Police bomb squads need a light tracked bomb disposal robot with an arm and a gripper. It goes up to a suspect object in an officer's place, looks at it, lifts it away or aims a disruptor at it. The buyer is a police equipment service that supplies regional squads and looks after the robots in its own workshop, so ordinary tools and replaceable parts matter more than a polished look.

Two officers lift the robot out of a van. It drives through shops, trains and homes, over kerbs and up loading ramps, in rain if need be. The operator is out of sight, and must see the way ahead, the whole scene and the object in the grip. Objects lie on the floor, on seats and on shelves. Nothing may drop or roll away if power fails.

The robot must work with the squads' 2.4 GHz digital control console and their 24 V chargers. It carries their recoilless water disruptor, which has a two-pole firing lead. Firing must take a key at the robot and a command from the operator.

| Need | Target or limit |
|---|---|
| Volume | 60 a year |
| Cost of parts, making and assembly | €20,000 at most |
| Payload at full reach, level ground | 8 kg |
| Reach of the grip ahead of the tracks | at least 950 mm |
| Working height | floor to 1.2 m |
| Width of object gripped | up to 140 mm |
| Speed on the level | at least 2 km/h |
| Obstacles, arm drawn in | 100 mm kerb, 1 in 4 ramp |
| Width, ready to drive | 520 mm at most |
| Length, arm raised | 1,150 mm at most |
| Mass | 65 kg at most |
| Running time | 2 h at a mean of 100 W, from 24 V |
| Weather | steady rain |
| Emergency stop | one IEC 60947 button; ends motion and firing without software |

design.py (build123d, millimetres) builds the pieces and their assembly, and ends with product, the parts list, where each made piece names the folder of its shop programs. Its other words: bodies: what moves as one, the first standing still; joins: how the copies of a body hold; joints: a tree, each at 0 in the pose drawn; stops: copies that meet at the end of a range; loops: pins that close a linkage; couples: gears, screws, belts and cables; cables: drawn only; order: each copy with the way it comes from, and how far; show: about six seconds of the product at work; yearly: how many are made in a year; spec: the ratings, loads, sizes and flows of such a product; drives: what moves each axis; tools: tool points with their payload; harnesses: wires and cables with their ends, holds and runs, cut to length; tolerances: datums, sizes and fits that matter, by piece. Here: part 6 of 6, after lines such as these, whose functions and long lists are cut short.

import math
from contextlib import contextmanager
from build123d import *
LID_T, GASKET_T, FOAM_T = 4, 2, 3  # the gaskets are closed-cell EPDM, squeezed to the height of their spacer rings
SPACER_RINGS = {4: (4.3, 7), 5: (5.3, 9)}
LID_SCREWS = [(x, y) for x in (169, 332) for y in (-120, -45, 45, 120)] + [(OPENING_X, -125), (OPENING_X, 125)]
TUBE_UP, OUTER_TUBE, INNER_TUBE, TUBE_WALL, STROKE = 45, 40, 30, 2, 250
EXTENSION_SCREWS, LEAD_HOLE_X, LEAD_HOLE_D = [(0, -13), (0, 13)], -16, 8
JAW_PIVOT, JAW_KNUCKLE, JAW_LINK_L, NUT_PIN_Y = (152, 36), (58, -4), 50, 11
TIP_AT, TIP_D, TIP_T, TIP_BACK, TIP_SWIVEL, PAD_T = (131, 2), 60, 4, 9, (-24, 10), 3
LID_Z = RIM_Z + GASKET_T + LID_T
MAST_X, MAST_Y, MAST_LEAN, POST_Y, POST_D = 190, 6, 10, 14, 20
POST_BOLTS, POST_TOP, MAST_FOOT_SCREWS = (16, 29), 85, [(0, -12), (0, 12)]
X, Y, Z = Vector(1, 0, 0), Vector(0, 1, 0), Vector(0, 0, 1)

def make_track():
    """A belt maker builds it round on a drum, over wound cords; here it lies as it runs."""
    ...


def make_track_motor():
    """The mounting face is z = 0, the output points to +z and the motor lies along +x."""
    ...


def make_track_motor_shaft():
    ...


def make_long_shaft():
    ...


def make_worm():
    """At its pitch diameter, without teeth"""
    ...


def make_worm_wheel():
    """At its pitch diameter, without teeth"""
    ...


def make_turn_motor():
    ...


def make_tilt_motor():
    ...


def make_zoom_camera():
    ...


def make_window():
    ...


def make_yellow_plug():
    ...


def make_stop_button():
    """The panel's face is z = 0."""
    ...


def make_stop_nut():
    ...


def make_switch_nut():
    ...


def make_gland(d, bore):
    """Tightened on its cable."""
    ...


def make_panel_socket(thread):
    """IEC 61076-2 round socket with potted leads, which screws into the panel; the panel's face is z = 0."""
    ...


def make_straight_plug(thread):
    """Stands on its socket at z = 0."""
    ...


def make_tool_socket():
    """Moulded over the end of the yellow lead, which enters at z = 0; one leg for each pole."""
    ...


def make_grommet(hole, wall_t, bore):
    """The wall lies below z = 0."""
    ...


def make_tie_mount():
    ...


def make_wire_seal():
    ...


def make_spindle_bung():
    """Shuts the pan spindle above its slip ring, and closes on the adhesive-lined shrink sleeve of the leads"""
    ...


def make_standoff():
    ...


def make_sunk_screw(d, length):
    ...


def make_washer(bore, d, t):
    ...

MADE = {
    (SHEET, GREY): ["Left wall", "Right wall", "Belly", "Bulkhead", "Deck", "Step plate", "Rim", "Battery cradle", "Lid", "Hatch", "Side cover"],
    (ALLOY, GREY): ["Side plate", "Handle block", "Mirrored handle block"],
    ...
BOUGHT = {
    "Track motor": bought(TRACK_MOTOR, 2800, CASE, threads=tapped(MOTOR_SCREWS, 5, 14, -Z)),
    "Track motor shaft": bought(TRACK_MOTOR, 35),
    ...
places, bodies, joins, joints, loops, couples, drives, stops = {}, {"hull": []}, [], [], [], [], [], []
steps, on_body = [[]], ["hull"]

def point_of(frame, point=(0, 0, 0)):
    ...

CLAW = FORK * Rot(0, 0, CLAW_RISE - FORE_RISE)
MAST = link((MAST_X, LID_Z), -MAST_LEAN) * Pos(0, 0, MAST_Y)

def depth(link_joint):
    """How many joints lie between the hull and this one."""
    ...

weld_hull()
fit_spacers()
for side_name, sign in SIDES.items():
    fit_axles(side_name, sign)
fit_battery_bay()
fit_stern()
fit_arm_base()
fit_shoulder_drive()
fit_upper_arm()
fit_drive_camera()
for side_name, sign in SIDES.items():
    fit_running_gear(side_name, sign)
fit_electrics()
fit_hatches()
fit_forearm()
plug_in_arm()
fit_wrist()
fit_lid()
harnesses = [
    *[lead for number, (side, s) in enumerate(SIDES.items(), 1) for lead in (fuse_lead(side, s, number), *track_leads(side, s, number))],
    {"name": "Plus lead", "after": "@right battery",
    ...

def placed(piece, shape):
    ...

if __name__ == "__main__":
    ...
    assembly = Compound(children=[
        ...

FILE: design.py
        *placed("Spacer ring 4", make_washer(*SPACER_RINGS[4], GASKET_T)),  # Spacer ring 4
        *placed("Spacer ring 5", make_washer(*SPACER_RINGS[5], GASKET_T)),  # Spacer ring 5
        *placed("Spindle bung", make_spindle_bung()),  # Spindle bung
        *placed("Standoff", make_standoff()),  # Standoff
        *placed("Stop button", make_stop_button()),  # Stop button
        *placed("Stop nut", make_stop_nut()),  # Stop nut
        *placed("Sunk screw M4x10", make_sunk_screw(4, 10)),  # Sunk screw M4x10
        *placed("Switch nut", make_switch_nut()),  # Switch nut
        *placed("Tie mount", make_tie_mount()),  # Tie mount
        *placed("Tilt motor", make_tilt_motor()),  # Tilt motor
        *placed("Tilt motor shaft", make_long_shaft()),  # Tilt motor shaft
        *placed("Tool socket", make_tool_socket()),  # Tool socket
        *placed("Track", make_track()),  # Track
        *placed("Track motor", make_track_motor()),  # Track motor
        *placed("Track motor shaft", make_track_motor_shaft()),  # Track motor shaft
        *placed("Tube grommet", make_grommet(LEAD_HOLE_D, TUBE_WALL, 3.5)),  # Tube grommet
        *placed("Turn motor", make_turn_motor()),  # Turn motor
        *placed("Turn motor shaft", make_long_shaft()),  # Turn motor shaft
        *placed("Washer", make_washer(8.4, 20, 2)),  # Washer
        *placed("Wide gland M12", make_gland(12, 5.2)),  # Wide gland M12
        *placed("Window", make_window()),  # Window
        *placed("Wire seal", make_wire_seal()),  # Wire seal
        *placed("Worm", make_worm()),  # Worm
        *placed("Worm wheel", make_worm_wheel()),  # Worm wheel
        *placed("Wrist plug", make_straight_plug(12)),  # Wrist plug
        *placed("Wrist socket", make_panel_socket(12)),  # Wrist socket
        *placed("Yellow plug", make_yellow_plug()),  # Yellow plug
        *placed("Zoom camera", make_zoom_camera()),  # Zoom camera
    ])

product = {
    "name": "Tracked bomb disposal robot",
    "yearly": 60,
    "pieces": {**{name: {"folder": name.lower().replace(" ", "_"), "material": material, "finish": finish}
                  for (material, finish), names in MADE.items() for name in names}, **BOUGHT},
    "bodies": bodies,
    "joins": joins,
    "joints": sorted(joints, key=depth),
    "stops": stops,
    "loops": loops,
    "couples": couples,
    "drives": drives,
    "tools": [{"on": "Palm-1", "at": point_of(CLAW, (JAW_PIVOT[0] + TIP_AT[0], 0, 0)), "payload_kg": 8}],  # at full reach on level ground only
    "harnesses": harnesses,
    "cables": [{"d": 2, "finish": "blackened steel",  # lanyard of the mast's upper bolt
                "through": [["hull", (LID_SCREWS[1][0], LID_SCREWS[1][1], LID_Z + 2.2), Z], ["hull", (150, -30, LID_Z + 42), Y],
                            ["hull", point_of(MAST, (0, POST_BOLTS[1], POST_Y - 19.5)), Y]]}],
    "order": steps[0],
    # These dowel holes are reamed through both pieces, clamped together, which then stay a pair
    "tolerances": {"together": [["Left elbow cheek", "Outer tube"], ["Left elbow cheek", "Screw block"], ["Left elbow cheek", "Elbow pinion"],
                                ["Turning head", "Motor plate"], ["Tool mount", "Outer tube"], ["Inner tube", "Wrist block"], ["Inner tube", "Piston"]]},
    "show": [
        {"move": {"left track": 180, "right track": 180, "shoulder": 28, "elbow": -18, "camera pan": 45, "camera tilt": 20}, "seconds": 1.8},
        {"move": {"extension": 140, "wrist": -20, "claw roll": 90, "camera pan": -20}, "seconds": 1.5},
        {"move": {"shoulder": -7, "elbow": -3, "wrist": 6, "claw roll": 0, "camera pan": 0}, "seconds": 2},
        {"move": {"jaws": 20}, "seconds": 0.8},
    ],
    "spec": {"grams": 62000, "size": [None, 456, None], "volts": 24, "watts": 100, "run_hours": 2},  # the mean over a job
}
